Our bomb-disposal and rescue teams still walk up to suspect parcels, cars and damaged rooms themselves.
We want a tracked robot with a manipulator arm, worked by radio from a safe distance, to go in their place.

1. Thirty robots a year. Aim for a build cost of €80,000 each, with little spent on tooling.
2. It passes an 800 mm clear doorway. Without its arm it is no longer than 1,500 mm, to stand on our tail lifts.
3. Mass up to 375 kg, the rating of our portable ramps. It climbs those ramps at 20°.
4. At least 2.5 km/h on the level, and 70 mm of free height over rubble.
5. The arm lifts 20 kg at full reach: ahead, to either side and behind, without the vehicle moving.
6. The grip reaches from the ground to 2.6 m high, and 1.7 m ahead of the tracks.
7. It holds objects up to 250 mm wide, and can turn them without end.
8. The operator can push the grip straight in or draw it straight back by 300 mm with one control, as through a car window.
9. Tools fit by the ISO 9409-1-63-4-M6 flange, which our other tools have. Three spare tools travel on board.
10. A 24 V system, for our chargers. Three hours of work at an average of 900 W.
11. Outdoor use in rain and dust, from −20 to 60 °C.
12. A stop button on the vehicle, or a lost radio link, stops every motion. The arm and grip must then hold their load.
13. The operator sees the way ahead, the way behind, the arm and the grip.

**Design reasoning**

**What 20 kg at full reach asks for**

To reach 1.7 m ahead of the tracks, the arm must be over 2 m long from its shoulder. I settle on 818 mm from shoulder to elbow, up to 918 mm from elbow to wrist, and 488 mm from wrist to finger tips. The load then hangs 2.17 m from the shoulder.

I estimate 25 kg for the upper arm, 25 kg for the forearm and 10 kg for wrist and gripper. The moment is 196 N × 2.17 m + 98 × 1.9 + 245 × 1.0 + 245 × 0.4, about 950 N m. This moment governs the turret, the shoulder and the vehicle's balance.

**A turret, not aiming by the tracks**

The arm could stand fixed on the hull and be aimed by skid-steering. The vehicle's diagonal is about 1.48 m, so that needs more room than a doorway gives, and item 5 forbids it. A turret on a 320 mm four-point slewing ring turns ±205°.

Standing 10° out of level, the arm needs about 0.17 × 1,120 = 190 N m about the turret's axis. The slew gearmotor gives 175 N m × 52/18 = 505 N m through a 42CrMo4 gear pair.

**Keeping weight off the elbow**

An elbow gearmotor weighs 13.9 kg. Mounted at the elbow, it would move the loaded robot's centre of mass outward by 13.9 × 818/449 = 25 mm. Astern there are only an estimated 24 mm to spare, and abeam about 20. The gearmotor therefore sits in the turret's left nose, and a duplex chain 12B-2 runs up inside the arm.

The elbow needs 196 × 1.36 + 98 × 1.07 + 245 × 0.2 = 420 N m, and its drive is rated at 650. At the clutch's 800 N m the chain pulls 800/0.0488 = 16.4 kN, which puts 194 MPa in its M12 turnbuckle.

The chain sets the upper arm's section. Its outer edge runs at a radius of 56.9 mm, inside walls at 59. The arm is two milled shells of 6061-T6, 128 by 80 mm, closed round the chain and its wheels. A plain box tube would be cheaper, but its thin walls could not hold the 16 mm wide bearings without added housings.

The shoulder's worm and planetary gearmotor is rated at 1,300 N m, and its clutch slips at 1,600. Two 12 mm dowels on a 100 mm circle carry that at 16 kN each, or 141 MPa in shear.

**One straight motion**

A fixed forearm of about 745 mm would reach far enough and be stiffer. To push straight in, though, three joints would have to move in step. A telescope with 390 mm of stroke does it with one drive, and shortens the arm for close work.

The forearm lies beside the upper arm, its middle 99.5 mm to the left, so the two can pass each other. A 100 by 70 mm tube of 4 mm wall slides on acetal pads. Fully out, front and rear pads are 163 mm apart, and I estimate 800 to 1,200 N of drag. The ball screw gives 1.16 N m × 2π × 0.9/0.004 m = 1,640 N.

**Wrist and grip**

The wrist needs 196 × 0.44 + 98 × 0.15 = 101 N m. Its gearmotor and short chain give 138 × 16/12 = 184. A hollow roll drive with a slip ring turns without end and carries the ISO flange.

The fingers move on parallelograms, so the pads stay parallel. They open to 2 × (48 + 150 sin 59.5° − 27) = 300 mm. An M12 screw drives them and locks itself, so the grip needs no brake.

**Tracks, drives and springs**

I expect 429 kg, or 4.21 kN. On a 20° ramp with 8% drag the tracks must pull 1,440 + 320 = 1,760 N. One sprocket turn moves 19 links of 46.8 mm, so two drives of 140 N m pull 1,980 N. At 345°/s they make 3.1 km/h. The two 178 mm gearmotors face each other across 365 mm of hull, with 9 mm between them.

Four wheels a side ride on sprung arms. Eight springs of 510 N carry about the robot's weight. A jack screw at each idler tensions the track.

**Batteries as counterweight**

Lithium cells would save perhaps 60 kg and just meet the mass limit. They cost more. With 20 kg at full reach astern, taking 60 kg out of the bow would also move the centre of mass from x = 201 to about 259 mm, with the last road wheel at 225, and the robot would sit back on its tail. Abeam it would move from about 258 to 258 × 449/389 = 298 mm, past the track's middle at 278, and wheels set further back don't help there. I choose four sealed lead gel blocks, 96 kg in all, right forward. They hold 24 V × 170 Ah = 4.1 kWh. Drained in three hours they give about three quarters of that, 3.1 kWh against 2.7 needed.

**Made for thirty a year**

The cost aim rules out castings and moulds. Hull and hoods are 5052-H32 sheet, laser-cut and bent, and the hull is welded. Turret and forearm are mostly flat 6061-T6 plates, screwed together. Hull sides, turret cheeks and turret covers have only through holes in their faces, so one drawing serves left and right. Hubs, bearing housings and shafts are turned. Blocks and shells are milled. Gearmotors, bearings, chains, tracks and cameras are bought.

**Leads and stopping**

A slip ring in the slew gear's bore feeds the turret. Three harnesses rise through a sealed lid, loop behind the shoulder, run up the arm and pass through the hollow elbow shaft. A coiled cable follows the telescope.

Two contactors in series feed the drives. The stop button, the key switch or a lost link drops both, and the brakes close.

**Assembly and service**

The hull is welded, tapped and painted, then gets its track drives, wheels and tracks. Batteries and electronics go in through the hatch, and the batteries come out again without lifting the turret. Turret plate, ring and turret frame follow, then the closed upper arm with its stubs, bearings and gearmotors. Forearm, wrist, gripper and tool rack come last. The elbow chain is set under the arm's rear strip.

**Check against the brief**

1. Cost: not costed; the parts list must be priced before release. Lead batteries, cut plate and bought drives serve it.
2. Width and length: met. 690 mm over the sprocket screws; 1,314 mm long, or 1,339 with the idlers run out.
3. Mass: missed, at about 429 kg. The present ramps may not be used; stronger ones are needed. Will you buy them, or must at least 54 kg come out? Taken from the hull, that would put the balance abeam past the track's middle, as lithium cells would. Pull for 20°: met, if drag stays near 8%.
4. Speed: met, 3.1 km/h. Free height: met, 81 mm with the springs fully in and under the drain plug.
5. 20 kg at full reach: met in drive torque, but missed in balance astern until the wheels move back. Astern the computer stops the upper arm about 4° above level, to clear the tool forks. Balance is to be tested. Astern, spring sag uses up most of the 24 mm and the robot may rock back; abeam about 20 mm remain to the track's middle, less what the lean takes when the loaded side's springs go in by 14 mm, which must be worked out. Ahead it is met: the centre of mass lies at about 201 − 2 × 258 = −315 mm, with the first road wheels at −420. Sprockets and last road wheels must move back, within the 161 mm that item 2 leaves; how far must be worked out with sagged springs, and it adds mass. On slopes the computer limits the reach by its tilt sensor, to values set from the balance test.
6. Reach: met. 2.98 m high, at least 1.87 m ahead, and down to the ground.
7. Grip: met, 300 mm and endless roll.
8. Straight travel: met, 390 mm. The drag is to be tested.
9. Tools: met for the ISO flange. The rack's three forks need a neck under 44 mm and two studs 82 mm apart on each tool. Do yours have them? If not, they need adapters, which aren't in the model yet. How far stored tools stand in the arm's way astern must be worked out from their sizes.
10. Three hours: to be tested, but missed at −20 °C, where lead cells lose about half their charge and some 1.5 kWh remain against 2.7. Lagging and charger-fed heating mats must keep them warm; whether the 10 mm beside the batteries allow that for three hours is to be tested.
11. Weather: missed in the forearm, else to be tested. For 60 °C outside, the heat that batteries, drives and electronics reach in their closed housings must be worked out. The forearm sheds rain but is not watertight, and the wrist's leads enter the tube through a 15 mm way. Left open it would let grit in, so a ring brush fills it and lets the leads slide. Water would gather behind the wrist gearmotor's head, so two 4.5 mm holes drain the tube there. The electrics inside need watertight cases; how large these are, and how they fit into housing and tube, must be worked out.
12. Stopping: provided for; the circuit is to be proven on each robot.
13. Sight: met, by bow, driving, rear, overview and gripper cameras. The driving camera turns with the turret and then loses the way ahead, so a fixed one looks out of the bow, 250 mm above the ground.

Other weak spots: the swing arms end on bare steel stops, with only the tyres and track pads as buffers; the shock on pegs and arms must be worked out, and rubber buffers added if it is too high. The cable arch over the left hood lies in the forearm's plane, so the arm cannot fold flat there; the arch must be moved, or the computer must keep the forearm off it.

The model that follows doesn't yet have the sprockets and road wheels moved back, the batteries' lagging and heating mats, or the forearm's watertight cases. All of them must be in, the parts list priced, and the questions of the ramps and the tools settled, before we release it.

design.py (build123d, millimetres) builds the pieces and their assembly, and ends with product, the parts list, where each made piece names the folder of its shop programs. Its other words: bodies: what moves as one, the first standing still; joins: how the copies of a body hold; joints: a tree, each at 0 in the pose drawn; stops: copies that meet at the end of a range; loops: pins that close a linkage; couples: gears, screws, belts and cables; springs: their two ends; cables: drawn only; order: each copy with the way it comes from, and how far; show: about six seconds of the product at work; yearly: how many are made in a year; spec: the ratings, loads, sizes and flows of such a product; drives: what moves each axis; tools: tool points with their payload; tolerances: datums, sizes and fits that matter, by piece. Part 1 of 6:

FILE: design.py
"""Tracked bomb-disposal and rescue robot with a telescopic arm. The hull's x points to the rear, y to the robot's right."""

import math
from collections import defaultdict
from contextlib import contextmanager

from build123d import *


# ---------------------------------------------------------------- stock and standards
T3, T5, T6, T8, T10, T13, T16, T19 = 3.04, 4.76, 6.35, 7.94, 9.53, 12.7, 15.88, 19.05  # plate, in inch gauges
PITCH = {3: 0.5, 4: 0.7, 5: 0.8, 6: 1.0, 8: 1.25, 10: 1.5, 12: 1.75}  # ISO 261, coarse
CLEARANCE = {3: 3.4, 4: 4.5, 5: 5.5, 6: 6.6, 8: 9, 10: 11, 12: 13.5}  # ISO 273, medium
CAP_HEAD = {3: 5.5, 4: 7, 5: 8.5, 6: 10, 8: 13, 10: 16, 12: 18}
CAP, BUTTON, FLUSH, HEX, SET = "ISO4762", "ISO7380", "ISO10642", "ISO4017", "ISO4026"
LEAD = 0.5  # lead-in chamfer
EDGE_BREAK = 0.5  # chamfer on the cut edges that a hand meets
TIGHT, SLIP = -0.02, 0.03  # reamer sizes for a dowel that is pressed in, and one that slips
GRIP, CAP_GRIP = 0.04, 0.08  # interference of a turned piece that is pressed in; and of an aluminium cap
JOURNAL_GRIP, HOUSING_GRIP = 0.012, 0.01  # interference of a bearing on its journal (k6), and of a standing ring in its housing
HUB_GRIP = 0.03  # P7 in aluminium, for C3 bearings set with retaining compound: 0.023 is lost at 60 C
JOURNAL_PLAY = 0.02  # a standing ring that slides on its axle
SHIM = 0.5  # laminated, and peeled to fit
PLAY, WIDE_PLAY = 0.04, 0.16  # taken off a spigot or journal; and off a large register
UP, DOWN, FRONT, REAR, LEFT, RIGHT = (0, 0, 1), (0, 0, -1), (-1, 0, 0), (1, 0, 0), (0, -1, 0), (0, 1, 0)
PLUS_X, MINUS_X, PLUS_Y, MINUS_Y = REAR, FRONT, RIGHT, LEFT  # the same ways, in the frames of the arm's links
SIDES = {"left": -1, "right": 1}
ON = (Align.CENTER, Align.CENTER, Align.MIN)
HERE = Location()

# bore, outside, width (ISO 15, ISO 355); seals to DIN 3760
WHEEL_BEARING, SPROCKET_BEARING, SHOULDER_BEARING = (20, 47, 14), (40, 68, 19), (60, 95, 23)
ELBOW_BEARING, SCREW_BEARING, WRIST_BEARING = (45, 75, 16), (12, 32, 16), (25, 47, 12)
CHAIN_BEARING, NEEDLE_BEARING = (25, 47, 16), (22, 34, 16)  # beside the wrist's two sprockets
SPROCKET_SEAL, SHOULDER_SEAL = (50, 68, 7), (70, 95, 8)
# width, height, length, depth in the shaft (DIN 6885 A)
SPROCKET_KEY, MOTOR_KEY, ELBOW_KEY, WRIST_KEY, PINION_KEY = (12, 8, 45, 5), (10, 8, 32, 5), (14, 9, 40, 5.5), (8, 7, 56, 4), (6, 6, 28, 3.5)
OPPOSITE = (0, 180)  # two keys on one seat


# ---------------------------------------------------------------- drawing aids
def sin(angle):
    return math.sin(math.radians(angle))


def cos(angle):
    return math.cos(math.radians(angle))


def ring(diameter, count, first=0.0):
    """Points on a pitch circle."""
    return [(diameter / 2 * cos(first + 360 * k / count), diameter / 2 * sin(first + 360 * k / count)) for k in range(count)]


def facing(point, out, x_dir=None):
    """A place whose z points along out."""
    return Plane(Vector(point), x_dir=x_dir, z_dir=Vector(out)).location


def across(x, y, z, side):
    """A place on a transverse axis, y out from the middle on that side, its z pointing outward."""
    return facing((x, side * y, z), (0, side, 0), REAR)


def side_plane(y):
    """For a side view (x, z) drawn at y; it extrudes toward -y."""
    return Plane.XZ.offset(-y)


def runs(circles):
    """The straight runs (start, end, direction) of a band laid anticlockwise along circles (x, y, r); r < 0 turns it the other way."""
    found = []
    for (x0, y0, r0), (x1, y1, r1) in zip(circles, circles[1:]):
        angle = math.atan2(y1 - y0, x1 - x0) + math.asin((r0 - r1) / math.hypot(x1 - x0, y1 - y0))
        out = Vector(math.sin(angle), -math.cos(angle))
        found.append((Vector(x0, y0) + out * r0, Vector(x1, y1) + out * r1, Vector(-out.Y, out.X)))
    return found


def band(circles, closed=True, grown=0.0):
    """The lines and arcs of that band, moved outward by grown."""
    circles = [(x, y, r + grown) for x, y, r in circles]
    straight, edges = runs(circles + circles[:closed]), []
    for (start, end, way), following in zip(straight, straight[1:] + [straight[0] if closed else None]):
        edges.append(Edge.make_line(start, end))
        if following and (following[0] - end).length > 1e-5:
            edges.append(Edge.make_tangent_arc(end, way, following[0]))
    return edges


def outline(circles, grown=0.0):
    """The face inside a closed band."""
    return Face(Wire(band(list(circles), True, grown)))


def corners(points):
    """The circles that round the corners (x, y, radius) of an anticlockwise polygon; no radius leaves a corner sharp."""
    circles = []
    for k, (x, y, *radius) in enumerate(points):
        if not radius:
            circles.append((x, y, 0))
            continue
        come, go = (Vector(x, y) - Vector(*points[k - 1][:2])).normalized(), (Vector(*points[(k + 1) % len(points)][:2]) - Vector(x, y)).normalized()
        turn = math.atan2(come.cross(go).Z, come.dot(go))
        centre = Vector(x, y) + (go - come).normalized() * (radius[0] / math.cos(turn / 2))
        circles.append((centre.X, centre.Y, math.copysign(radius[0], turn)))
    return circles


def bent(circles, thickness):
    """The section of a bent sheet whose outer face runs along the circles, from the first point to the last."""
    outer, inner = band(circles, False), band(circles, False, -thickness)
    return Face(Wire([*outer, Edge.make_line(outer[-1] @ 1, inner[-1] @ 1), *inner, Edge.make_line(inner[0] @ 0, outer[0] @ 0)]))


def lathe_section(profile):
    """Half the section of a turned piece from (diameter, z) corners, anticlockwise; a third figure is a chamfer, or a radius if negative."""
    flat, points = [Vector(d / 2, z) for d, z, *_ in profile], []
    for k, (here, (_, _, *edge)) in enumerate(zip(flat, profile)):
        if edge and edge[0] > 0:
            points += [tuple(here + (other - here).normalized() * edge[0])[:2] for other in (flat[k - 1], flat[(k + 1) % len(flat)])]
        else:
            points.append((here.X, here.Y, *(-r for r in edge)))
    return outline(corners(points))


def turned(profile, mode=Mode.ADD):
    revolve(Plane.XZ * lathe_section(profile), Axis.Z, mode=mode)


def sleeve(bore, outside, z0, z1, edge=LEAD):
    """The profile of a plain ring."""
    return [(bore, z0, edge), (outside, z0, edge), (outside, z1, edge), (bore, z1, edge)]


def cut_at(places, profile):
    """Sinks a round tool, given as (diameter, z) from its top to its tip, at each place."""
    tool = Solid.revolve(Face(Wire.make_polygon([(d / 2, 0, z) for d, z in [(0, profile[0][1]), *profile]])), 360, Axis.Z)
    with Locations(*places):
        add(tool, mode=Mode.SUBTRACT)


def drilled(places, d, depth):
    """Holes that end in the drill's point, unless they break through."""
    cut_at(places, [(d, 0), (d, -depth), (0, -depth - 0.3 * d)])


def bored(places, d, depth, lead=0.0):
    """Flat-bottomed seats."""
    cut_at(places, [(d + 2 * lead, 0), *[(d, -lead)] * bool(lead), (d, -depth), (0, -depth)])


def tapped(places, m, depth):
    """Blind threads; the tap drill goes two and a half pitches further."""
    core, deeper = round(m - PITCH[m] + 0.01, 1), depth + 2.5 * PITCH[m]
    cut_at(places, [(m, 0), (m, -depth), (core, -depth), (core, -deeper), (0, -deeper - 0.3 * core)])


def keyseat(key, shaft, z, turn=0):
    """A shaft's seat for a key whose middle is at z."""
    width, _, length, depth = key
    with Locations(Rot(0, 0, turn) * facing((shaft / 2 - depth, 0, z), PLUS_X, UP)):
        add(Solid.extrude(outline([(-(length - width) / 2, 0, width / 2), ((length - width) / 2, 0, width / 2)]), (0, 0, depth + 1)), mode=Mode.SUBTRACT)


def keyway_top(key, shaft):
    return shaft / 2 + key[1] - key[3] + 0.3


def keyway(key, shaft, z0, z1, place=HERE):
    """A hub's keyway, toward +x."""
    with Locations(place * Pos(0, 0, z0)):
        Box(keyway_top(key, shaft), key[0] + PLAY, z1 - z0, align=(Align.MIN, Align.CENTER, Align.MIN), mode=Mode.SUBTRACT)


def journal(bearing):
    return bearing[0] + JOURNAL_GRIP


def housed(bearing, grip=HOUSING_GRIP):
    return round(bearing[1] - grip, 2)


def hexagon(flats, z0, z1, place=HERE, mode=Mode.ADD):
    with BuildSketch(Plane(place * Pos(0, 0, z0))) as section:
        RegularPolygon(flats / 2, 6, major_radius=False)
    extrude(section.sketch, amount=z1 - z0, mode=mode)


def hexagon_end(flats, z0, z1):
    """Mills six flats on a shaft, for a hub with a hexagon bore."""
    with BuildSketch(Plane.XY.offset(z0)) as waste:
        Circle(flats)
        RegularPolygon((flats - 2 * PLAY) / 2, 6, major_radius=False, mode=Mode.SUBTRACT)
    extrude(waste.sketch, amount=z1 - z0, mode=Mode.SUBTRACT)


def pin_slots(points, d, z0, z1):
    """Radial slots for dowels that only carry torque, where a spigot centres."""
    with BuildSketch(Plane.XY.offset(z0)) as slots, Locations(*[Pos(x, y) * Rot(0, 0, math.degrees(math.atan2(y, x))) for x, y in points]):
        SlotCenterToCenter(1, d + SLIP)
    extrude(slots.sketch, amount=z1 - z0, mode=Mode.SUBTRACT)


def key_place(key, shaft, z, turn=0):
    return Rot(0, 0, turn) * facing((shaft / 2 - key[3], 0, z), PLUS_X, UP)


def block(x, y, z, mode=Mode.ADD):
    """A box between three pairs of coordinates."""
    with Locations((min(x), min(y), min(z))):
        Box(abs(x[1] - x[0]), abs(y[1] - y[0]), abs(z[1] - z[0]), align=Align.MIN, mode=mode)


def drum(d, z0, z1, place=HERE, mode=Mode.ADD):
    with Locations(place * Pos(0, 0, z0)):
        Cylinder(d / 2, z1 - z0, align=ON, mode=mode)


def break_edges(plate, *ways):
    """Chamfers the outline and the windows of the faces that look those ways."""
    rims = [edge for way in ways for edge in plate.faces().sort_by(Axis((0, 0, 0), way))[-1].edges()]
    chamfer(plate.edges().filter_by(lambda edge: edge in rims), EDGE_BREAK)


class Screws:
    """Like screws. A place is the middle of the face under the head, its z pointing out of the work.
    frame: where the piece that is being drawn lies among those places."""

    def __init__(self, standard, m, length, points, out=UP):
        self.standard, self.m, self.length = standard, m, length
        self.tapped_to = length + round(1.7 * PITCH[m], 1)  # past the screw's tip by the tap's lead
        self.places = [p if isinstance(p, Location) else facing(p, out) for p in points]

    def on(self, side):
        """The same screws on the left (-1, as drawn) or on the right (1)."""
        flip = Vector(1, -side, 1)
        return Screws(self.standard, self.m, self.length, [facing(*([a * b for a, b in zip(v, flip)] for v in (p.position, p.z_axis.direction))) for p in self.places])

    def seen_from(self, frame):
        return [frame.inverse() * place for place in self.places]

    def clear(self, frame=HERE, sunk=0.0, edge=0.0):
        """Clearance holes, countersunk for flush heads, or counterbored sunk deep, with the mouth broken by edge."""
        hole, head = CLEARANCE[self.m], 2.24 * self.m
        if self.standard == FLUSH:
            mouth = [(head, 0), (hole, (hole - head) / 2)]
        else:
            bore = CAP_HEAD[self.m] + 1
            mouth = [(bore + 2 * edge, sunk), *[(bore, sunk - edge)] * bool(edge), (bore, 0), (hole, 0)] if sunk else [(hole, 0)]
        cut_at(self.seen_from(frame), [*mouth, (hole, -self.length), (0, -self.length)])

    def tap(self, frame=HERE):
        tapped(self.seen_from(frame), self.m, self.tapped_to)

    def tap_through(self, frame=HERE, more=12):
        bored(self.seen_from(frame), self.m, self.length + more)

    def threads(self, start, frame=HERE):
        """The tapped holes of a bought unit, whose face lies start under the heads."""
        return [{"male": False, "d": self.m, "pitch": PITCH[self.m], "from": (place * Pos(0, 0, -start)).position, "to": (place * Pos(0, 0, -self.tapped_to)).position} for place in self.seen_from(frame)]


def axial(points, z):
    return [(x, y, z) for x, y in points]


def lateral(points, y):
    return [(x, y, z) for x, z in points]


# ---------------------------------------------------------------- running gear
TRACK_Y, TRACK_WIDTH, TRACK_THICK, TRACK_BASE, TRACK_LINKS = 277.5, 130, 22, 10, 62
HORN_HEIGHT, HORN_INNER, HORN_OUTER, DRIVE_PIN = 18, 5, 12, 10
WHEEL_D, HUB_D, WHEEL_HALF, GROOVE_HALF = 190, 100, 55, 13
WHEEL_Z, WHEEL_PITCH = TRACK_THICK + WHEEL_D / 2, 215
WHEEL_X = [-420 + k * WHEEL_PITCH for k in range(4)]
IDLER, SPROCKET, SPROCKET_D, SPROCKET_TEETH = (-572, 262), (465, 212), 276, 19
TRACK_PATH = [(*IDLER, WHEEL_D / 2), (WHEEL_X[0], WHEEL_Z, WHEEL_D / 2), (WHEEL_X[-1], WHEEL_Z, WHEEL_D / 2), (*SPROCKET, SPROCKET_D / 2)]
ROLLER_X = 40
top_start, _, top_way = runs([TRACK_PATH[-1], TRACK_PATH[0]])[0]
ROLLER = (ROLLER_X, top_start.Y + (ROLLER_X - top_start.X) * top_way.Y / top_way.X + HUB_D / 2 / top_way.X)  # under the upper run

HULL_Y, BELLY_Z, DECK_Z, STERN_X, DECK_FRONT = 192, 100, 415, 556, -470
INSIDE_Y, FLOOR_Z = HULL_Y - T10, BELLY_Z + T5
ARM_GAP = 4
CARRIER = ARM_GAP + T19  # from the hull's side to the collar of every wheel's axle
ARM_Y = HULL_Y + ARM_GAP + T19 / 2
PIVOT, PIVOT_D, BUSH_D, BUMP = (80, 35), 32, 38, 10  # from the axle; BUMP in degrees
STOP_HOLE, STOP_HOLE_D, PEG_D, PEG_FLANGE, PEG_LONG = (38, 15), 26.2, 18, 30, 20.5
STOP_PIN = tuple(Vector(*PIVOT) + (Vector(*STOP_HOLE) - Vector(*PIVOT)).rotate(Axis.Z, -BUMP / 2))[:2]
SEAT_Z, SPRING_D, SPRING_WIRE, SPRING_FITTED, SPRING_FREE, SPRING_COILS = 34, 25, 4.5, 110, 126, 15  # 510 N as fitted
BRACKET = (44, 2 * (ARM_Y - HULL_Y), 22)
BRACKET_Z = WHEEL_Z + SEAT_Z + SPRING_FITTED
GUIDE_DEPTH = 12
AXLE_END, AXLE_DRAW, CAP_D, CAP_Z = 42, 1, 86, 51.5  # the axle ends short, so that the cap clamps both inner rings, the collar and the carrier against its head
AXLE_HEAD, AXLE_COLLAR_D = (28, 3), 28
PIVOT_FLANGE, PIVOT_END, PIVOT_CAP_D = (80, 6), CARRIER + 0.2, 44  # z outward from the hull's side
PIVOT_SCREWS = Screws(FLUSH, 8, 16, axial(ring(58, 4, 45), -T10 - PIVOT_FLANGE[1]), DOWN)
PIVOT_CAP_SCREW = Screws(FLUSH, 8, 20, [(0, 0, PIVOT_END + T6)])
PEG_SCREWS = Screws(BUTTON, 10, 30, [(x + STOP_PIN[0], -HULL_Y - PEG_LONG, WHEEL_Z + STOP_PIN[1]) for x in WHEEL_X], LEFT)
BRACKET_SCREWS = Screws(CAP, 6, 30, [(x, 6.5 - BRACKET[1] / 2, BRACKET[2] / 2) for x in (-14, 14)], LEFT)
ROLLER_SCREWS = Screws(BUTTON, 8, 35, [(x, -CARRIER / 2, 0) for x in (-24, 24)], LEFT)
SLIDE_X, SLIDE_HALF, SLIDE_TRAVEL = (-30, 85), 34, (-5, 25)  # 30 of travel takes up 52 of track, more than a link
TAIL_END, TAIL_Z, TAIL_HALF, LUG_X, LUG_LONG = 200, 38, 15, 216, 20  # the slide's tail reaches out past the idler's rim
GUIDE_D, GUIDE_FLANGE, GUIDE_LONG, WASHER = 16, (26, 6.5), CARRIER + 0.1, (10.5, 20, 2)
GUIDE_SCREWS = Screws(FLUSH, 10, 40, [(45, CARRIER / 2 - GUIDE_LONG - GUIDE_FLANGE[1], z) for z in (-19, 19)], LEFT)
SLIDE_SCREWS = Screws(HEX, 10, 35, [(x, -CARRIER / 2 - WASHER[2], TAIL_Z) for x in (112, 160)], LEFT)
LUG_SCREWS = Screws(BUTTON, 8, 35, [(LUG_X, -CARRIER / 2, TAIL_Z + z) for z in (-13, 13)], LEFT)
TENSION_SCREW = Screws(HEX, 8, 60, [(TAIL_END + 60, 0, TAIL_Z)], REAR)
AXLE_SCREW = Screws(FLUSH, 10, 25, [(0, 0, WHEEL_HALF)])

# the final drive, with z outward from the middle of the track
HULL_FACE, DRIVE_PILOT, DRIVE_FLANGE, DRIVE_MOTOR_LONG, DRIVE_STUB = HULL_Y - TRACK_Y, 80, 150, 178, 35
INNER_BEARING_Z, OUTER_BEARING_Z, HOUSING_END = HULL_FACE + 5, -41.5, -14
HUB_NOSE, HUB_PILOT, HUB_END, WEB = OUTER_BEARING_Z + SPROCKET_BEARING[2], 90, 54, 8
MOTOR_KEY_Z, SPROCKET_KEY_Z = HULL_FACE - 25, 24
DRIVE_SCREWS = Screws(CAP, 8, 35, axial(ring(128, 6, 30), HULL_FACE + 12))
SPROCKET_BOLTS = Screws(CAP, 8, 45, axial(ring(112, 6, 30), T8 / 2 + WEB + 10))
DOME_SCREWS = Screws(BUTTON, 5, 16, axial(ring(64, 12, 15), HUB_END + 8))
SHAFT_SCREW = Screws(BUTTON, 10, 30, [(0, 0, HUB_END + 8)])  # clamps hub, cones and spacer against the shaft's collar

# ---------------------------------------------------------------- hull
BEND_R = 6 + T5  # outside
SEAM_X, TAIL_R, TAIL_LEAN = 400, SPROCKET[1] - BELLY_Z, 25
BOW = [(DECK_FRONT, DECK_Z), (-500, DECK_Z, BEND_R), (-570, 360, BEND_R), (-577, 295, BEND_R), (-565, 225, BEND_R), (-450, BELLY_Z, BEND_R), (SEAM_X, BELLY_Z)]
tail_corner = SPROCKET[0] + TAIL_R * math.tan(math.radians(45 + TAIL_LEAN / 2))
STERN = [(SEAM_X, BELLY_Z), (tail_corner, BELLY_Z, TAIL_R), (STERN_X, BELLY_Z + (tail_corner - STERN_X) / math.tan(math.radians(TAIL_LEAN)), 6), (STERN_X, DECK_Z)]
SLEW_X, OPENING_Y, DECK_SCREW_Y = -150, 162, 172
TURRET_OPENING, HATCH_OPENING, TURRET_PLATE, HATCH, LID_Y = (-313, 5), (85, 520), (-345, 45), (55, 552), 190
DECK_GAP, STRINGER_X, STRINGER_HIGH, STRINGER_Z = 0.5, (-435, 305), 16, (216, DECK_Z - T13)  # the lower stringers guide the batteries, the upper ones carry the deck
PLATE_TOP, HATCH_TOP = DECK_Z + T13, DECK_Z + T5
PLATE_SCREWS = Screws(BUTTON, 8, 25, axial([(x, s * DECK_SCREW_Y) for x in (-329, -250, -50, 27) for s in (-1, 1)] + [(x, y) for x in (-329, 27) for y in (-85, 0, 85)], PLATE_TOP))
HATCH_SCREWS = Screws(BUTTON, 6, 16, axial([(x, s * DECK_SCREW_Y) for x in (70, 225, 380, 535) for s in (-1, 1)] + [(70, 0), (535, 0)], HATCH_TOP))
BATTERY, BAY_FRONT, POST_X, POST_HIGH = (260, 168, 210), STRINGER_X[0], 100, 16  # right forward, where they balance the arm when it works astern
BATTERY_X, BAY_REAR, LOADING_X = [BAY_FRONT + k * BATTERY[0] for k in (0.5, 1.5)], BAY_FRONT + 2 * BATTERY[0], 218  # they go down through the hatch, aside, and forward
BATTERY_Y = (T10 + BATTERY[1]) / 2  # foam strips press them against keel and belly
BATTERY_TOP, RIB_HIGH, RAIL_WIDE, FOAM = FLOOR_Z + BATTERY[2], 30, 36, (2 * BATTERY[0], 15, 4.5)
RAIL_Z, CLAMP_BAR, CLAMP_Z, CLAMP_DRAW = BATTERY_TOP + FOAM[2] - 0.5, (280, 40), FLOOR_Z + 105, 5
CLAMP_SCREWS = Screws(CAP, 6, 25, [(BAY_REAR + T6, 0, CLAMP_Z + z) for z in (-10, 10)], REAR)
DRAIN_PLUG, BREATHER_AT = Screws(BUTTON, 8, 10, [(375, 0, BELLY_Z)], DOWN), Pos(300, 0, HATCH_TOP)
SHELF_LONG, FRONT_SHELF, REAR_SHELF = 124, Pos(190, 0, RAIL_Z + T8 + T6), Pos(432, 0, 296)  # both under the hatch; the front one lifts out
SHELF_SCREWS = Screws(CAP, 5, 12, [(x, y, 0) for x in (-50, 50) for y in (-153, 153)])
UNIT_LONG, UNIT_FOOT, UNIT_HOLES = 120, 4, 52
FRONT_UNITS = [("Converter", -120), ("Servo amplifier", -62), ("Safety relay", -6), ("Computer", 84)]
REAR_UNITS = [("Main fuse", -138), ("Contactor", -85), ("Contactor", -29), ("Traction controller", 62), ("Branch fuses", 140)]
UNIT_SCREWS = Screws(CAP, 5, 10, [(x, 0, UNIT_FOOT) for x in (-UNIT_HOLES, UNIT_HOLES)])
# the stern: y and z of what sits in it
PANEL_HOLE, SWITCH_PLATE, STERN_COVER, TOW_PLATE = 22.5, ((-162, -28), (317, 396)), ((74, 180), (317, 396)), ((-16, 68), (314, 396))
PANEL = {"Key switch": [(-127, 368)], "Stop button": [(-62, 372)], "Panel socket": [(-136, 300), (-78, 300), (-108, 336), (-70, 335)], "Panel camera": [(104, 362)]}
TOW_LUG_Y, TOW_LUG_Z, BOW_LUG_Z, LUG_RIB = (-5, 40), 355, 280, (25, 112)
bow_start, _, bow_way = runs(corners(BOW))[3]
bow_spot = bow_start + bow_way * ((252 - bow_start.Y) / bow_way.Y)
BOW_CAMERA = facing((bow_spot.X, 70, bow_spot.Y), (bow_way.Y, 0, -bow_way.X))  # beside the lug and under its rib; it looks 10 degrees down
TOW_SCREWS = Screws(BUTTON, 8, 35, [(STERN_X + T6, y + 15, TOW_LUG_Z + z) for y in TOW_LUG_Y for z in (-30, 30)], REAR)
STERN_SCREWS = {(ys, zs): Screws(BUTTON, 4, 8, [(STERN_X + T3, y, z) for y in (ys[0] + 7, ys[1] - 7) for z in (zs[0] + 7, zs[1] - 7)], REAR) for ys, zs in (SWITCH_PLATE, STERN_COVER)}

# the tool magazine
RACK_Y, RACK_SHELF, RACK_SHELF_Z, RACK_LOW, RACK_HIGH = 183, (228, 440), 540, (548, 570), (488, 650)
RACK_SLOPE = facing((RACK_LOW[0], 0, RACK_LOW[1]), (0.8, 0, 0.6), (-0.6, 0, 0.8))  # x runs up the slope
BEAM, FORK, FORK_SLOT, FORK_Y = (70, 560), (175, 120), 44, (-220, 0, 220)
RACK_SCREWS = Screws(FLUSH, 5, 16, [(x, s * RACK_Y, DECK_Z) for x in (170, 330, 490) for s in (-1, 1)], DOWN)
RACK_SHELF_SCREWS = Screws(FLUSH, 5, 16, [(x, s * RACK_Y, RACK_SHELF_Z + T5) for x in (250, 420) for s in (-1, 1)])
BEAM_SCREWS = Screws(FLUSH, 5, 16, [(x, s * RACK_Y, T6) for x in (15, 55) for s in (-1, 1)])
FORK_SCREWS = Screws(BUTTON, 6, 12, [(35, y, T5) for y in (-45, 45)])
CONSOLE, CONSOLE_AT = (190, 320, 125), Pos(335, -10, RACK_SHELF_Z + T5)

# ---------------------------------------------------------------- turret; the slewing parts stand on the turret plate
SLEW = Pos(SLEW_X, 0, PLATE_TOP)
RING_D, RING_RACE, RING_BORE, RING_HIGH = 320, 277, 232, 52
OUTER_SPIGOT, INNER_SPIGOT, SPIGOT_HIGH, SPIGOT_GROOVE = 286, 240, 3, (10, 3.5)  # they centre the ring in turret plate and floor
GEAR_MODULE, GEAR_TEETH, PINION_TEETH, BACKLASH, GEAR_Z, GEAR_PILOT, GEAR_BORE = 2.5, 52, 18, 0.08, (12, 40), 70, 56
PINION_AT, PINION_Z, PINION_BORE, SLEW_PILOT = Pos(-GEAR_MODULE * (GEAR_TEETH + PINION_TEETH) / 2, 0, 0), (11, 41), 22, 60
RING_SCREWS = Screws(CAP, 8, 45, axial(ring(299, 12, 15), 33))
FLOOR_SCREWS = Screws(CAP, 8, 30, axial(ring(254, 12, 15), RING_HIGH + T13))
GEAR_SCREWS = Screws(CAP, 8, 30, axial([(x, y) for x, y in ring(94, 12, 15) if abs(y) < 40], RING_HIGH + T13 + T3))
COLLECTOR_D, COLLECTOR_FLANGE, COLLECTOR_Z, COLLECTOR_ROTOR, COLLECTOR_FLATS = 54, (78, 4), (60, 90), 48, 42  # the slip ring in the gear's bore
COLLECTOR_SCREWS = Screws(BUTTON, 4, 12, axial(ring(68, 3), COLLECTOR_FLANGE[1]))
SLEW_MOTOR_SCREWS = Screws(BUTTON, 8, 25, axial(ring(85, 4, 45), 0))
PINION_SCREW = Screws(BUTTON, 6, 16, [(0, 0, PINION_Z[1] + T3)])

# the turret's body, from the shoulder axis
SHOULDER = (-366, 0, 760)
TURRET = Pos(SHOULDER)
SLEW_IN_TURRET = TURRET.inverse() * SLEW
NOSE_R, TURRET_Y, CHEEK_Y, TURRET_FRONT, TURRET_REAR = 90, 200, 44, 63, 382
TURRET_BOTTOM = PLATE_TOP + RING_HIGH - SHOULDER[2]
TURRET_FLOOR, CHEEK_OUT, CHEEK_MID, COVER_Y = TURRET_BOTTOM + T13, CHEEK_Y + T13, CHEEK_Y + T13 / 2, TURRET_Y - T5
HOOD_R = 4 + T3
HOOD = [(TURRET_REAR, -NOSE_R, 0), (TURRET_REAR - HOOD_R, -62, HOOD_R), (296, 55, HOOD_R), (0, 0, NOSE_R), (TURRET_FRONT + T10, -NOSE_R, 0)]


def on_hood(run, share, y):
    """A place on the hood's outside, part way along one of its flats."""
    start, end, way = runs(HOOD)[run]
    point = start + (end - start) * share
    return facing((point.X, y, point.Y), (way.Y, 0, -way.X))


HOOD_SCREWS = {s: Screws(BUTTON, 4, 10, [on_hood(run, share, s * CHEEK_MID) for run, share in ((1, 0.5), (2, 0.1), (2, 0.45), (2, 0.85), (3, 0.65))]) for s in (-1, 1)}
CONDUIT_D, CONDUIT_Y, CONDUIT_ANGLE, CONDUIT_LEGS, BOOT_HOLE, BOOT_HIGH = 32, -98, 95, (138, 272), 24, 18
BOOTS = [facing((NOSE_R * cos(CONDUIT_ANGLE), CONDUIT_Y, NOSE_R * sin(CONDUIT_ANGLE)), (cos(CONDUIT_ANGLE), 0, sin(CONDUIT_ANGLE))), on_hood(1, 0.36, CONDUIT_Y)]
CHEEK_SCREWS = Screws(FLUSH, 8, 30, [(x, s * CHEEK_MID, TURRET_BOTTOM) for x in (94, 150, 205, 284, 340) for s in (-1, 1)], DOWN)
FRONT_WALL_SCREWS = Screws(BUTTON, 6, 20, [(TURRET_FRONT, s * CHEEK_MID, z) for z in (-135, -220) for s in (-1, 1)], FRONT)
REAR_WALL_SCREWS = Screws(BUTTON, 6, 20, [(TURRET_REAR, s * CHEEK_MID, z) for z in (-135, -220) for s in (-1, 1)], REAR)
WELL_SCREWS = Screws(BUTTON, 4, 12, [(x, y, T5 - NOSE_R) for x in (TURRET_FRONT + T10 / 2, TURRET_REAR - T10 / 2) for y in (-28, 28)])
WELL_SLOT, WELL_SLOT_X, WELL_WAYS, WELL_GAP = (60, 18), 160, (-18, -6, 6, 18), 2
WEEP_HOLES, FUSES_AT = [(365, 0), (85, -150), (85, 150)], facing((TURRET_REAR - T10, 0, -165), FRONT, UP)
POSTS, POST_D = [(81, -250), (222, -250), (357, -250), (357, -180), (357, -108), (81, -108), (285, 35), (100, 60)], 14
POST_SCREWS = {s: Screws(BUTTON, 6, 25, lateral(POSTS, s * CHEEK_Y), (0, -s, 0)) for s in (-1, 1)}
COVER_SCREWS = {s: Screws(BUTTON, 6, 16, lateral(POSTS, s * TURRET_Y), (0, s, 0)) for s in (-1, 1)}
SERVICE_CAP, SERVICE_HOLE, SERVICE_CAP_D = (303, -88), 25, 40
AMPLIFIER_AT, RADIO_AT, BOARDS_AT = (280, -35), (280, -100), [(155, -200), (280, -200)]
WINDOW_AT, FEED_WINDOW_AT = (160, -125), (285, -145)
BOARD, BOARD_HOLES, BOARD_LIFT = (100, 70, 1.6), [(x, y) for x in (-45, 45) for y in (-30, 30)], 8
BOARD_R, BOARD_PLUG, PLUG_PEGS = 2, (22, 27), [(-6.2, -28.5), (6.2, -28.5)]  # the supply plug between two bus plugs below, two motor plugs above
BOARD_SCREWS = Screws(CAP, 3, 16, axial(BOARD_HOLES, BOARD_LIFT + BOARD[2]))
CHIN_X, CHIN_Z, LAMP_Y, DRIVING_CAMERA_Y, AERIAL_Y, AERIAL_Z = -35, (-162, -96), (-192, -60), (112, 192), -165, -120
LAMP_SCREWS = Screws(CAP, 5, 20, [(TURRET_FRONT + T10, y, -140) for y in (-165, -90)], REAR)
DRIVING_CAMERA_SCREWS = Screws(CAP, 5, 20, [(TURRET_FRONT + T10, y, -140) for y in (130, 178)], REAR)
AERIAL_SCREWS = Screws(CAP, 5, 20, [(TURRET_REAR - T10, AERIAL_Y, AERIAL_Z + z) for z in (-45, -12)], FRONT)
LEAD_HOLES = {"lamp": (-128, -140), "camera": (154, -140), "aerial": (AERIAL_Y, AERIAL_Z - 28)}

# the shoulder's parts, with z outward from the middle of the upper arm
ARM_HALF, STUB_PILOT, STUB_FLANGE, FLANGE_END = 40, 66, 122, 54
SEAT_START = 64
SEAT_END = SEAT_START + SHOULDER_BEARING[2]
CHEEK_BORE, BARREL_D, CHAMBER_D, CHAMBER_Z, BARREL_END, OUTPUT_HEX, OUTPUT_HEX_Z = 132, 168, 130, SEAT_END + SHIM, 106, 46, (103, 133)
ENCODER_Z, REDUCER_END = CHAMBER_Z + T6, 175
ARM_MOTOR_D, ARM_MOTOR_X, ARM_MOTOR_Y, ARM_MOTOR_Z = 80, (190, 330), 150, -40
QUILL_D, QUILL_HEX, QUILL_BUSH = 36, 30, (42, 16)
ENCODER_BORE, ENCODER_ROTOR, ENCODER_THICK, SHOULDER_ENCODER_D, ELBOW_ENCODER_D = 50, 64, 6, 118, 98
STUB_SCREWS = Screws(CAP, 8, 20, axial(ring(100, 10, 18), FLANGE_END - 8.5))
BARREL_SCREWS = Screws(CAP, 8, 130, axial(ring(152, 8, 22.5), REDUCER_END))
BARREL_SEAT_SCREWS = Screws(CAP, 6, 50, axial(ring(152, 4, 45), BARREL_END - 9))
BEARING_COVER_SCREWS = Screws(FLUSH, 6, 16, axial(ring(110, 6, 30), ENCODER_Z))
ENCODER_SCREWS = {d: Screws(CAP, 3, 8, axial(ring(d - 8, 2), 2)) for d in (SHOULDER_ENCODER_D, ELBOW_ENCODER_D)}
STUB_DOWELS, BARREL_DOWELS = ring(100, 2), ring(152, 2)  # 12 and 10 across: they carry the 1600 N m at which the clutch slips

# ---------------------------------------------------------------- upper arm: z along it from the shoulder axis
SHOULDER_LEAN, UPPER_LONG, UPPER_R, SHELL_WALL, HUB_WALL = 12, 818, 64, 5, 20
UPPER = TURRET * Rot(0, SHOULDER_LEAN, 0)
ELBOW_CHAIN = dict(pitch=19.05, roller=12.07, plate=16.1, tooth=10.8, teeth=16, row=9.73, between=11.68, wide=42.2)  # ISO 606, 12B-2
WRIST_CHAIN = dict(pitch=12.7, roller=8.51, plate=11.8, tooth=7, teeth=(12, 16), row=6.96, between=7.75, wide=31)  # ISO 606, 08B-2


def pitch_radius(chain, teeth):
    return chain["pitch"] / 2 / sin(180 / teeth)


CHAIN_R = pitch_radius(ELBOW_CHAIN, ELBOW_CHAIN["teeth"])
CHAIN_INNER = CHAIN_R - ELBOW_CHAIN["plate"] / 2
BOSS_X, BOSS_D, CHAIN_WAY, SEAT_LAND = 26, 16, 22.5, 80
TURNBUCKLE_Z, TURNBUCKLE_LINKS, SPANNER_WINDOW = 465, 7, (70, 16)  # the chain is set and greased under the rear seam strip
BOSSES = [(s * BOSS_X, z) for z in (150, 320, 500, 650) for s in (-1, 1)]
SHELL_DOWELS = [(-BOSS_X, 235), (-BOSS_X, 575)]
SHELL_SCREWS = Screws(CAP, 6, 50, lateral(BOSSES, 6.5 - ARM_HALF), LEFT)
STRIP, STRIP_Z = (590, 42), {-1: 430, 1: 465}  # the seam strips on the front and the rear
STRIP_SCREWS = Screws(BUTTON, 4, 12, [(x, y, T6) for x, y in ((-275, -12), (-165, 12), (-55, -12), (55, 12), (165, -12), (275, 12))])
STRIPS = [facing((s * UPPER_R, 0, z), (s, 0, 0), UP) for s, z in STRIP_Z.items()]
GROMMET_HOLE, HARNESS_D, HARNESS_Y, HARNESS_IN, HARNESS_OUT, SENSOR_LEAD = 11, 7, 27.5, (86, 102, 118, 134), 712, 3
ELBOW_BORE, ELBOW_FLANGE, ELBOW_FACE, END_RING_LONG, ELBOW_CAP_HIGH = 26, 110, 52, 10, 38
ELBOW_CAP_SCREWS = Screws(CAP, 4, 40, lateral([(-42, 690), (42, 690), *[(s * 57 * sin(45), UPPER_LONG + 57 * cos(45)) for s in (-1, 1)]], ARM_HALF + ELBOW_CAP_HIGH - 4.5), RIGHT)
END_RING_SCREWS = Screws(CAP, 4, 16, axial(ring(35.5, 4, 45), -HUB_WALL - ELBOW_BEARING[2] - END_RING_LONG), DOWN)

# ---------------------------------------------------------------- forearm: x forward from the elbow axis, y to the robot's left
FOREARM_DROOP, TUBE, TUBE_WALL, PAD_GAP = 11, (70, 100), 4, 3
BOX_Y, BOX_Z, MOUTH_X = TUBE[0] / 2 + PAD_GAP, TUBE[1] / 2 + PAD_GAP + T13, 395
RIGHT_FACE, LEFT_FACE = -BOX_Y - T10, BOX_Y + T5
ELBOW = (UPPER * Pos(0, 0, UPPER_LONG)).position
FOREARM = Pos(ELBOW + Vector(0, RIGHT_FACE - ELBOW_FACE, 0)) * Rot(0, -FOREARM_DROOP, 0) * Rot(0, 0, 180)
ELBOW_SHAFT = facing((0, RIGHT_FACE - ELBOW_FACE, 0), PLUS_Y, (cos(135), 0, sin(135)))  # its x is the way that the harness leaves
HOUSING_TOP = 185
HOUSING = [(-19, BOX_Z), (-190, HOUSING_TOP, BEND_R), (-295, HOUSING_TOP, BEND_R), (-295, 76, BEND_R), (-233, -BOX_Z)]
TOP_BAR_X, BOTTOM_BAR_X = (-192, MOUTH_X), (-226, MOUTH_X)  # both carry the rear pads over the whole stroke
BAR_POINTS = {1: [(x, BOX_Z - T13 / 2) for x in (-175, -110, -20, 80, 180, 235, 300, 360)], -1: [(x, T13 / 2 - BOX_Z) for x in (-205, -80, 80, 200, 300, 335, 360)]}
RIGHT_BAR_SCREWS = Screws(BUTTON, 5, 20, lateral(BAR_POINTS[1] + BAR_POINTS[-1], RIGHT_FACE), MINUS_Y)
LEFT_BAR_SCREWS = Screws(BUTTON, 5, 16, lateral(BAR_POINTS[1] + BAR_POINTS[-1], LEFT_FACE), PLUS_Y)
HOUSING_POSTS = [(-277, 167), (-277, 85), (-180, 160)]
RIGHT_POST_SCREWS = Screws(BUTTON, 6, 20, lateral(HOUSING_POSTS, RIGHT_FACE), MINUS_Y)
LEFT_POST_SCREWS = Screws(BUTTON, 6, 16, lateral(HOUSING_POSTS, LEFT_FACE), PLUS_Y)
ELBOW_SCREWS = Screws(FLUSH, 8, 20, [ELBOW_SHAFT * Pos(x, y, ELBOW_FACE + T10) for x, y in ring(86, 9)[1:]])
ELBOW_DOWELS = [Pos(x, y, ELBOW_FACE) for x, y in ring(64, 1, 100) + ring(64, 1, -100)]
HARNESS_SLOT, HARNESS_SLOT_SIZE = facing((-78, RIGHT_FACE, 78), MINUS_Y, (cos(135), 0, sin(135))), (56, 26, 6)
HARNESS_WAYS = [k * (HARNESS_D + 0.3) for k in (-1, 0, 1)]
HARNESS_RUN = [(-5, ELBOW_FACE - 4), (92, ELBOW_FACE - 4), (124, ELBOW_FACE + T10 + 6)]  # (x, z) on the elbow shaft: out along the right plate, then through its slot
WIPER_GAP, LIP_THICK, LIP_GRIP = 1.5, 2, 0.3
WIPER_SCREWS = Screws(BUTTON, 4, 16, [(MOUTH_X + LIP_THICK + T5, y, s * (BOX_Z - T13 / 2)) for y in (-29, 29) for s in (-1, 1)], PLUS_X)
PAD_D, PAD_STEM, PAD_PLAY, PAD_Y, FRONT_PAD_X, SIDE_PAD_Z = 30, 10, 0.05, (-16, 16), 378, -20  # two pads abreast bear beside the tube's webs
MOUNT_X, MOUNT_Z, MOUNT_HIGH, MOUNT_SUNK = (-11, 166), (-30, 50), 18, 6.7  # the accessory mount on the left plate
MOUNT_SCREWS = Screws(CAP, 5, 16, lateral([(x, z) for x in (5, 150) for z in (-16, 36)], LEFT_FACE + MOUNT_HIGH - MOUNT_SUNK), PLUS_Y)
FOREARM_CAP, MOUNT_BOSS, FOREARM_SOCKET = (-227, 19), across(92, LEFT_FACE, -32, 1), facing((HOUSING[2][0], 0, 128), MINUS_X)
MOUNT_BOSS_SCREW = Screws(BUTTON, 6, 16, [(0, 0, 11.5)])
BLANKING_SCREWS = Screws(BUTTON, 4, 6, lateral([(205, -40), (205, 0)], LEFT_FACE), PLUS_Y)  # in the holes for a second accessory
SKID_X, SKID = -165, (110, 72)
SKID_SCREWS = Screws(BUTTON, 4, 10, [(SKID_X + x, y, -BOX_Z - T3) for x in (-28, 28) for y in (-20, 20)], DOWN)
JUNCTION, JUNCTION_SIZE = across(-225, -BOX_Y, 140, 1), (44, 30, 24)
TURRET_JUNCTION = Pos(135, 0, TURRET_FLOOR) * Rot(0, 0, 90)
JUNCTION_SCREWS = Screws(CAP, 3, 10, [(x, 0, 3) for x in (-26, 26)])

# the telescope
STROKE, EXTENDED, TUBE_X = 390, 90, (-101, 558)  # fully out, front and rear pads are 163 apart
LEAD_SCREW_Z, LEAD_SCREW_D, SCREW_LEAD, PULLEY_TEETH, BELT_PITCH, BELT_CENTRES = 24, 16, 4, 28, 5, 70  # ball screw 16 x 4; HTD 280-5M
PULLEY_D, BULKHEAD_X, NUT_BLOCK_LONG, NUT_D, NUT_LONG = PULLEY_TEETH * BELT_PITCH / math.pi - 1.1, (-213, -193), 30, 28, 40
SCREW_AXIS = facing((BULKHEAD_X[0], 0, LEAD_SCREW_Z), PLUS_X, UP)  # z forward from the bulkhead's rear face
MOTOR_AXIS, MOTOR_WALL, RETAINER, PULLEY_Z = SCREW_AXIS * Pos(BELT_CENTRES, 0, 0), 8, T5, (-36, -8)
BULKHEAD_POINTS = [(sum(BULKHEAD_X) / 2, z) for z in (-8, 48)]
RIGHT_BULKHEAD_SCREWS = Screws(BUTTON, 6, 20, lateral(BULKHEAD_POINTS, RIGHT_FACE), MINUS_Y)
LEFT_BULKHEAD_SCREWS = Screws(BUTTON, 6, 16, lateral(BULKHEAD_POINTS, LEFT_FACE), PLUS_Y)
RETAINER_SCREWS = Screws(BUTTON, 5, 12, axial(ring(46, 2, 90), -RETAINER), DOWN)
TELESCOPE_MOTOR_SCREWS = Screws(CAP, 4, 16, axial(ring(40, 4, 45), 0), DOWN)
PULLEY_SCREW = Screws(SET, 4, 6, [(11, 0, PULLEY_Z[0] + 4)], PLUS_X)
COIL_X, COIL_Z, COIL_R, COIL_TURNS, COIL_D = (-170, 330), -21, 20, 7, 8.5  # the cable to the wrist
NUT_BLOCK_X = TUBE_X[0] + 4
NUT_FACE = NUT_BLOCK_X + NUT_BLOCK_LONG
NUT_SCREWS = Screws(CAP, 5, 20, [(NUT_FACE + NUT_LONG - NUT_BLOCK_LONG, y, LEAD_SCREW_Z + z) for y, z in ring(38, 4, 45)], PLUS_X)  # DIN 69051
NUT_BLOCK_SCREWS = {s: Screws(FLUSH, 5, 12, [(NUT_BLOCK_X + 11, s * TUBE[0] / 2, z) for z in (12, 37)], (0, s, 0)) for s in (-1, 1)}
REAR_PADS = [facing((TUBE_X[0] + 16, y, s * TUBE[1] / 2), (0, 0, s)) for s in (1, -1) for y in PAD_Y] + [facing((TUBE_X[0] + 16, s * TUBE[0] / 2, SIDE_PAD_Z), (0, s, 0)) for s in (1, -1)]
BAR_PADS = {s: [facing((FRONT_PAD_X, y, s * (BOX_Z - T13)), (0, 0, -s)) for y in PAD_Y] for s in (1, -1)}
PLATE_PADS = {s: facing((FRONT_PAD_X, s * BOX_Y, 0), (0, -s, 0)) for s in (1, -1)}

# the overview camera
PAN_AT, TILT_AT, CAMERA_HALF, CAMERA_WALL = (-245, 0, HOUSING_TOP), (-218, 221), 40, 4
PAN_SCREWS = Screws(CAP, 4, 10, [(PAN_AT[0] + x, y, HOUSING_TOP - T5) for x, y in ring(52, 4, 45)], DOWN)
CAMERA = [(-34, 84), (104, 84), (62, 196), (-160, 200), (-160, 176)]
CAMERA_LID_POINTS = [(-30, 94), (-143, 187), (54, 188)]
CAMERA_LID_SCREWS = Screws(BUTTON, 4, 10, lateral(CAMERA_LID_POINTS, -CAMERA_HALF), MINUS_Y)
lens_up = (Vector(*CAMERA[2]) - Vector(*CAMERA[1])).normalized()
CAMERA_FACE = facing(((CAMERA[1][0] + CAMERA[2][0]) / 2, 0, (CAMERA[1][1] + CAMERA[2][1]) / 2), (lens_up.Y, 0, -lens_up.X), (lens_up.X, 0, lens_up.Y))
CAMERA_AXIS, TRUNNION = CAMERA_FACE * facing((0, 0, -30), MINUS_Y, PLUS_X), (34, 24)
CAMERA_SCREWS = Screws(BUTTON, 4, 10, axial(ring(22, 3), CAMERA_HALF))
TILT_SCREWS = Screws(BUTTON, 4, 10, lateral([(TILT_AT[0] + x, TILT_AT[1] + z) for x, z in ring(28, 4, 45)], CAMERA_HALF + T5), PLUS_Y)
CAMERA_ARM_SCREWS = Screws(BUTTON, 4, 10, lateral([(-118, 181), (-103, 181), (-88, 181)], CAMERA_HALF + T5), PLUS_Y)

# ---------------------------------------------------------------- wrist and gripper: x along the roll axis, from the pitch axis
WRIST_PIVOT, WRIST_DRIVE, WRIST_DROOP, ROLL_OFFSET = (618, -30), (530, -20), 42, 30
WRIST = FOREARM * Pos(WRIST_PIVOT[0], 0, WRIST_PIVOT[1]) * Rot(0, WRIST_DROOP, 0) * Pos(0, 0, ROLL_OFFSET)
FORK_IN = TUBE[0] / 2
FORK_THICK = {-1: T16, 1: T19}
FORK_OUT, CASE_HIGH = FORK_IN + FORK_THICK[1], 36
WRIST_CHAIN_Y, WRIST_RADII = FORK_OUT + CASE_HIGH / 2 - 1, [pitch_radius(WRIST_CHAIN, teeth) for teeth in WRIST_CHAIN["teeth"]]
run_start, run_end, run_way = runs([(*WRIST_DRIVE, WRIST_RADII[0]), (*WRIST_PIVOT, WRIST_RADII[1])])[0]
shoe_spot = run_start + (run_end - run_start) * 0.6
SHOE_D, SHOE_HIGH, SHOE_THREAD, LOBE_Z, LOBE_R = 18, 6, 4.5, 9.5, 7  # it takes up the chain's wear
SHOE_AT = facing((shoe_spot.X, WRIST_CHAIN_Y, shoe_spot.Y), (run_way.Y, 0, -run_way.X), (run_way.X, 0, run_way.Y)) * Pos(0, 0, WRIST_CHAIN["plate"] / 2)
SHOE_SCREW = Screws(SET, 6, 16, [(0, 0, SHOE_HIGH - SHOE_THREAD + 16)])
CHEEK_POINTS = [(505, -37), (505, -3), (548, -38), (548, -2)]
WRIST_CHEEK_SCREWS = {s: Screws(FLUSH, 6, 35, lateral(CHEEK_POINTS, s * (FORK_IN + thick)), (0, s, 0)) for s, thick in FORK_THICK.items()}
CASE_POINTS = [(571, -25), *[tuple((SHOE_AT * Pos(x, 0, LOBE_Z)).position)[::2] for x in (-14, 14)]]
CASE_SCREWS = Screws(BUTTON, 5, 45, lateral(CASE_POINTS, FORK_OUT + CASE_HIGH), PLUS_Y)
PITCH_BORE, PITCH_HEX, DRIVE_HOLE = WRIST_BEARING[0] + 0.06, 21, 25
PITCH_AXIS = facing((0, 0, -ROLL_OFFSET), PLUS_Y, PLUS_X)
PITCH_SHAFT_Z = (-FORK_IN - WRIST_BEARING[2], WRIST_CHAIN_Y + 11)
PITCH_END_SCREWS = [Screws(FLUSH, 6, 16, [(0, 0, PITCH_SHAFT_Z[0] - T5)], DOWN), Screws(FLUSH, 6, 16, [(0, 0, PITCH_SHAFT_Z[1] + T5)])]
ROLL_FACE, ROLL_MOTOR_D, ROLL_MOTOR_STEP, ROLL_TAIL_D, ROLL_MOTOR_LONG, SLIP_RING, ROLL_LEAD_Y = 112, 60, 66, 50, 80, (22, 28), 19
WRIST_LEAD_D, SLIP_LEAD_HOLE, ROLL_LEAD_HOLE, LEAD_SEAL_X, LEAD_SEAL_GRIP = 6, 13, 11, (-17, -3), 0.2  # a seal is thicker than its gap by this share
ROLL_AXIS = facing((ROLL_FACE, 0, 0), PLUS_X, UP)  # z forward from the wrist housing's face
ROLL_BEARING, ROLL_RACE, ROLL_SHOULDERS, ROLL_FLANGE, COLLAR_D, TOOL_FACE = (50, 80, 13), 65, (56, 74), 6, 104, 38
ROLL_END, ROLL_SPLIT = ROLL_FLANGE + ROLL_BEARING[2], ROLL_FLANGE + 6  # output and tool flange stop 0.5 short of each other, and clamp the inner ring
COLLAR_END, TOOL_RIM = ROLL_END + 5, TOOL_FACE - 9.5
ROLL_SCREWS = Screws(CAP, 5, 35, axial(ring(92, 2, 35) + ring(92, 2, -35), COLLAR_END))
FLANGE_SCREWS = Screws(CAP, 5, 25, axial(ring(27, 6), TOOL_FACE - 11.5))
ROLL_DOWELS, ROLL_MOTOR_DOWELS = ring(41, 2, 90), ring(71, 2)
TOOL_CIRCLE, TOOL_RIM_D, TOOL_RECESS = 63, 79.98, (40.01, 6)  # ISO 9409-1-63-4-M6: 80 h8, 40 H7
BASE_X = (ROLL_FACE + TOOL_FACE, ROLL_FACE + TOOL_FACE + 16)
TOOL_SCREWS = Screws(CAP, 6, 25, axial(ring(TOOL_CIRCLE, 4, 45), TOOL_FACE + 16))
TOOL_DOWEL = Pos(0, TOOL_CIRCLE / 2, TOOL_FACE)
PALM_HALF, PALM_Y, PALM_END, MOTOR_BLOCK_X, GRIP_MOTOR = 28, 80, 340, (246, 258), (42, 80)
INNER_PIVOT, OUTER_PIVOT, LINK_LONG, LINK_HALF, LINK_Z, EYE_R, PIN_D, SLEEVE_D = (210, 48), (185, 70), 150, 7, 12.5, 10, 10, 14
JAW_SHUT, JAW_DRAWN, JAW_OPEN = -8, -4, 59.5  # the links' angle, outward
CRANK, CRANK_SQUARE, CRANK_PIN = 28, 26, 8  # the crank stands square to the screw at this angle of the link

FINGER_LONG, FINGER_HALF, PAD_THICK, PAD_LONG = 128, 22, 3, 100
JAW_FACE = -(INNER_PIVOT[1] + LINK_LONG * sin(JAW_SHUT)) + 0.1  # from the finger's inner pin
GRIP_SCREW_D, WRIST_HEX, WRIST_HEX_Y = 12, 19, (-20, FORK_OUT + CASE_HIGH - 4)


def crosshead_x(angle):
    return INNER_PIVOT[0] + CRANK * math.tan(math.radians(angle - CRANK_SQUARE))


BASE_POINTS = [((BASE_X[0] + BASE_X[1]) / 2, y) for y in (-58, -40, 40, 58)]
BLOCK_POINTS = [((MOTOR_BLOCK_X[0] + MOTOR_BLOCK_X[1]) / 2, y) for y in (-21, 21)]
PALM_SCREWS = {s: Screws(BUTTON, 5, 16, axial(BASE_POINTS + BLOCK_POINTS, s * (PALM_HALF + T5)), (0, 0, s)) for s in (-1, 1)}
GRIP_AXIS = facing((MOTOR_BLOCK_X[1], 0, 0), PLUS_X, UP)
GRIP_MOTOR_SCREWS = Screws(BUTTON, 4, 20, axial(ring(34, 4), MOTOR_BLOCK_X[0] - MOTOR_BLOCK_X[1]), DOWN)
HAND_CAMERA_X, HAND_CAMERA_HALF, HAND_CAMERA_HIGH = (152, 243), 31, 68
HAND_CAMERA_SCREWS = Screws(BUTTON, 4, 12, [(x, y, PALM_HALF) for x, y in ((225, -12), (225, 12))], DOWN)
HAND_LEAD_HOLE = (185, 0)


# ================================================================ hull
def wall_place(x, z, side=-1):
    """The middle of a block that is CARRIER thick, on the hull's side."""
    return Pos(x, side * (HULL_Y + CARRIER / 2), z)


def make_hull_side():
    """Drawn as the left one; every hole goes through, so it serves on the right too."""
    drive = across(SPROCKET[0], TRACK_Y, SPROCKET[1], -1).inverse()
    with BuildPart() as plate:
        with BuildSketch(side_plane(-INSIDE_Y)):
            add(outline(corners(BOW[1:-1] + STERN[1:])))
        extrude(amount=T10)
        break_edges(plate, LEFT, RIGHT)
        bored([across(SPROCKET[0], HULL_Y, SPROCKET[1], -1)], DRIVE_PILOT, T10, LEAD)
        DRIVE_SCREWS.clear(drive)
        PEG_SCREWS.tap_through()
        for x in WHEEL_X:
            pivot = across(x + PIVOT[0], HULL_Y, WHEEL_Z + PIVOT[1], -1)
            bored([pivot], PIVOT_D, T10)
            PIVOT_SCREWS.tap_through(pivot.inverse())
            BRACKET_SCREWS.tap_through(Pos(x, -ARM_Y, BRACKET_Z).inverse())
        ROLLER_SCREWS.tap_through(wall_place(*ROLLER).inverse())
        for screws in (GUIDE_SCREWS, SLIDE_SCREWS, LUG_SCREWS):
            screws.tap_through(wall_place(*IDLER).inverse())
    return plate.part


def make_hull_bow():
    with BuildPart() as plate:
        with BuildSketch(Plane.XZ):
            add(bent(corners(BOW), T5))
        extrude(amount=INSIDE_Y, both=True)
        break_edges(plate, LEFT, RIGHT)
        DRAIN_PLUG.tap_through()
        bored([BOW_CAMERA * Pos(0, 0, 1)], PANEL_HOLE, T5 + 2)
    return plate.part


def make_hull_stern():
    with BuildPart() as plate:
        with BuildSketch(Plane.XZ):
            add(bent(corners(STERN), T5))
        extrude(amount=INSIDE_Y, both=True)
        break_edges(plate, LEFT, RIGHT, UP)
        bored([facing((STERN_X, y, z), REAR) for y, z in sum(PANEL.values(), [])], PANEL_HOLE, T5)
        TOW_SCREWS.clear()
        for screws in STERN_SCREWS.values():
            screws.tap_through()
    return plate.part


def make_stern_plate(span, thick, screws):
    (y0, y1), (z0, z1) = span
    with BuildPart() as plate:
        with BuildSketch(Plane.YZ.offset(STERN_X)):
            with Locations(((y0 + y1) / 2, (z0 + z1) / 2)):
                RectangleRounded(y1 - y0, z1 - z0, 5)
            with Locations(*sum(PANEL.values(), [])):
                Circle(PANEL_HOLE / 2, mode=Mode.SUBTRACT)
        extrude(amount=thick)
        screws.clear()
    return plate.part


def make_switch_plate():
    return make_stern_plate(SWITCH_PLATE, T3, STERN_SCREWS[SWITCH_PLATE])


def make_stern_cover():
    return make_stern_plate(STERN_COVER, T3, STERN_SCREWS[STERN_COVER])


def make_tow_plate():
    return make_stern_plate(TOW_PLATE, T6, TOW_SCREWS)


def make_lug_rib():
    """Takes the tow plate's screws, and spans from the deck to the stern's knuckle."""
    with BuildPart() as rib:
        block((STERN_X - T5 - LUG_RIB[0], STERN_X - T5), (-T13 / 2, T13 / 2), (DECK_Z - T13 - LUG_RIB[1], DECK_Z - T13))
        TOW_SCREWS.tap_through(Pos(0, TOW_SCREWS.places[0].position.Y, 0))
    return rib.part


def make_deck():
    """Drops onto the stringers, with a root gap all round for its seam."""
    with BuildPart() as plate:
        with BuildSketch(Plane.XY.offset(DECK_Z - T13)):
            with Locations((DECK_FRONT + DECK_GAP, 0)):
                Rectangle(STERN_X - T5 - DECK_FRONT - 2 * DECK_GAP, 2 * (INSIDE_Y - DECK_GAP), align=(Align.MIN, Align.CENTER))
            for x0, x1 in (TURRET_OPENING, HATCH_OPENING):
                with Locations(((x0 + x1) / 2, 0)):
                    RectangleRounded(x1 - x0, 2 * OPENING_Y, 15, mode=Mode.SUBTRACT)
        extrude(amount=T13)
        break_edges(plate, UP)
        PLATE_SCREWS.tap_through()
        HATCH_SCREWS.tap_through()
    return plate.part


def make_stringer():
    with BuildPart() as stringer:
        block(STRINGER_X, (-T6 / 2, T6 / 2), (-STRINGER_HIGH, 0))
    return stringer.part


def make_battery_rib():
    """Stops the batteries; a second one backs the bow's lug."""
    with BuildPart() as rib:
        with BuildSketch(Plane.YZ):
            Rectangle(2 * INSIDE_Y, RIB_HIGH, align=(Align.CENTER, Align.MIN))
        extrude(amount=T10 / 2, both=True)
    return rib.part


def make_battery_rail():
    """Holds the batteries down by its foam strip, and carries the control shelf; drawn as the right one, about its middle plane."""
    with BuildPart() as rail:
        block((BAY_FRONT, FRONT_SHELF.position.X + SHELF_LONG / 2), (INSIDE_Y - RAIL_WIDE, INSIDE_Y), (-T8 / 2, T8 / 2))
        SHELF_SCREWS.tap_through(Pos(FRONT_SHELF.position.X, 0, T8 / 2).inverse())
    return rail.part


def make_keel():
    end, low, high = BAY_REAR - CLAMP_DRAW, FLOOR_Z + RIB_HIGH, CLAMP_Z + CLAMP_BAR[1] / 2
    with BuildPart() as keel:
        with BuildSketch(Plane.XZ):
            add(outline(corners([(BAY_FRONT, FLOOR_Z), (end, FLOOR_Z), (end, high), (end - 35, high, 10), (end - 100, low, 20), (BAY_FRONT, low)])))
        extrude(amount=T10 / 2, both=True)
        CLAMP_SCREWS.tap()
    return keel.part


def make_battery_clamp():
    with BuildPart() as bar:
        with BuildSketch(Plane.YZ.offset(BAY_REAR)), Locations((0, CLAMP_Z)):
            RectangleRounded(*CLAMP_BAR, 8)
        extrude(amount=T6)
        CLAMP_SCREWS.clear()
    return bar.part


def make_electronics_shelf():
    with BuildPart() as shelf:
        with BuildSketch():
            Rectangle(SHELF_LONG, 2 * INSIDE_Y)
        extrude(amount=-T6)
        for _, y in REAR_UNITS:
            UNIT_SCREWS.tap_through(Pos(0, -y, 0))
    return shelf.part


def make_control_shelf():
    with BuildPart() as shelf:
        with BuildSketch():
            RectangleRounded(SHELF_LONG, 2 * OPENING_Y - 4, 5)
        extrude(amount=-T6)
        SHELF_SCREWS.clear()
        for _, y in FRONT_UNITS:
            UNIT_SCREWS.tap_through(Pos(0, -y, 0))
    return shelf.part


def make_tow_lug():
    """Stands on x = 0."""
    with BuildPart() as lug:
        with BuildSketch(Plane.XZ):
            add(outline([(0, -30, 0), (16, 0, 18), (0, 30, 0)]))
            with Locations((17, 0)):
                Circle(7.5, mode=Mode.SUBTRACT)
        extrude(amount=T10 / 2, both=True)
    return lug.part


def spigot_groove(d, place):
    with BuildSketch(Plane(place)) as groove:
        Circle(d / 2)
        Circle(d / 2 - SPIGOT_GROOVE[0], mode=Mode.SUBTRACT)
    extrude(groove.sketch, amount=-SPIGOT_GROOVE[1], mode=Mode.SUBTRACT)
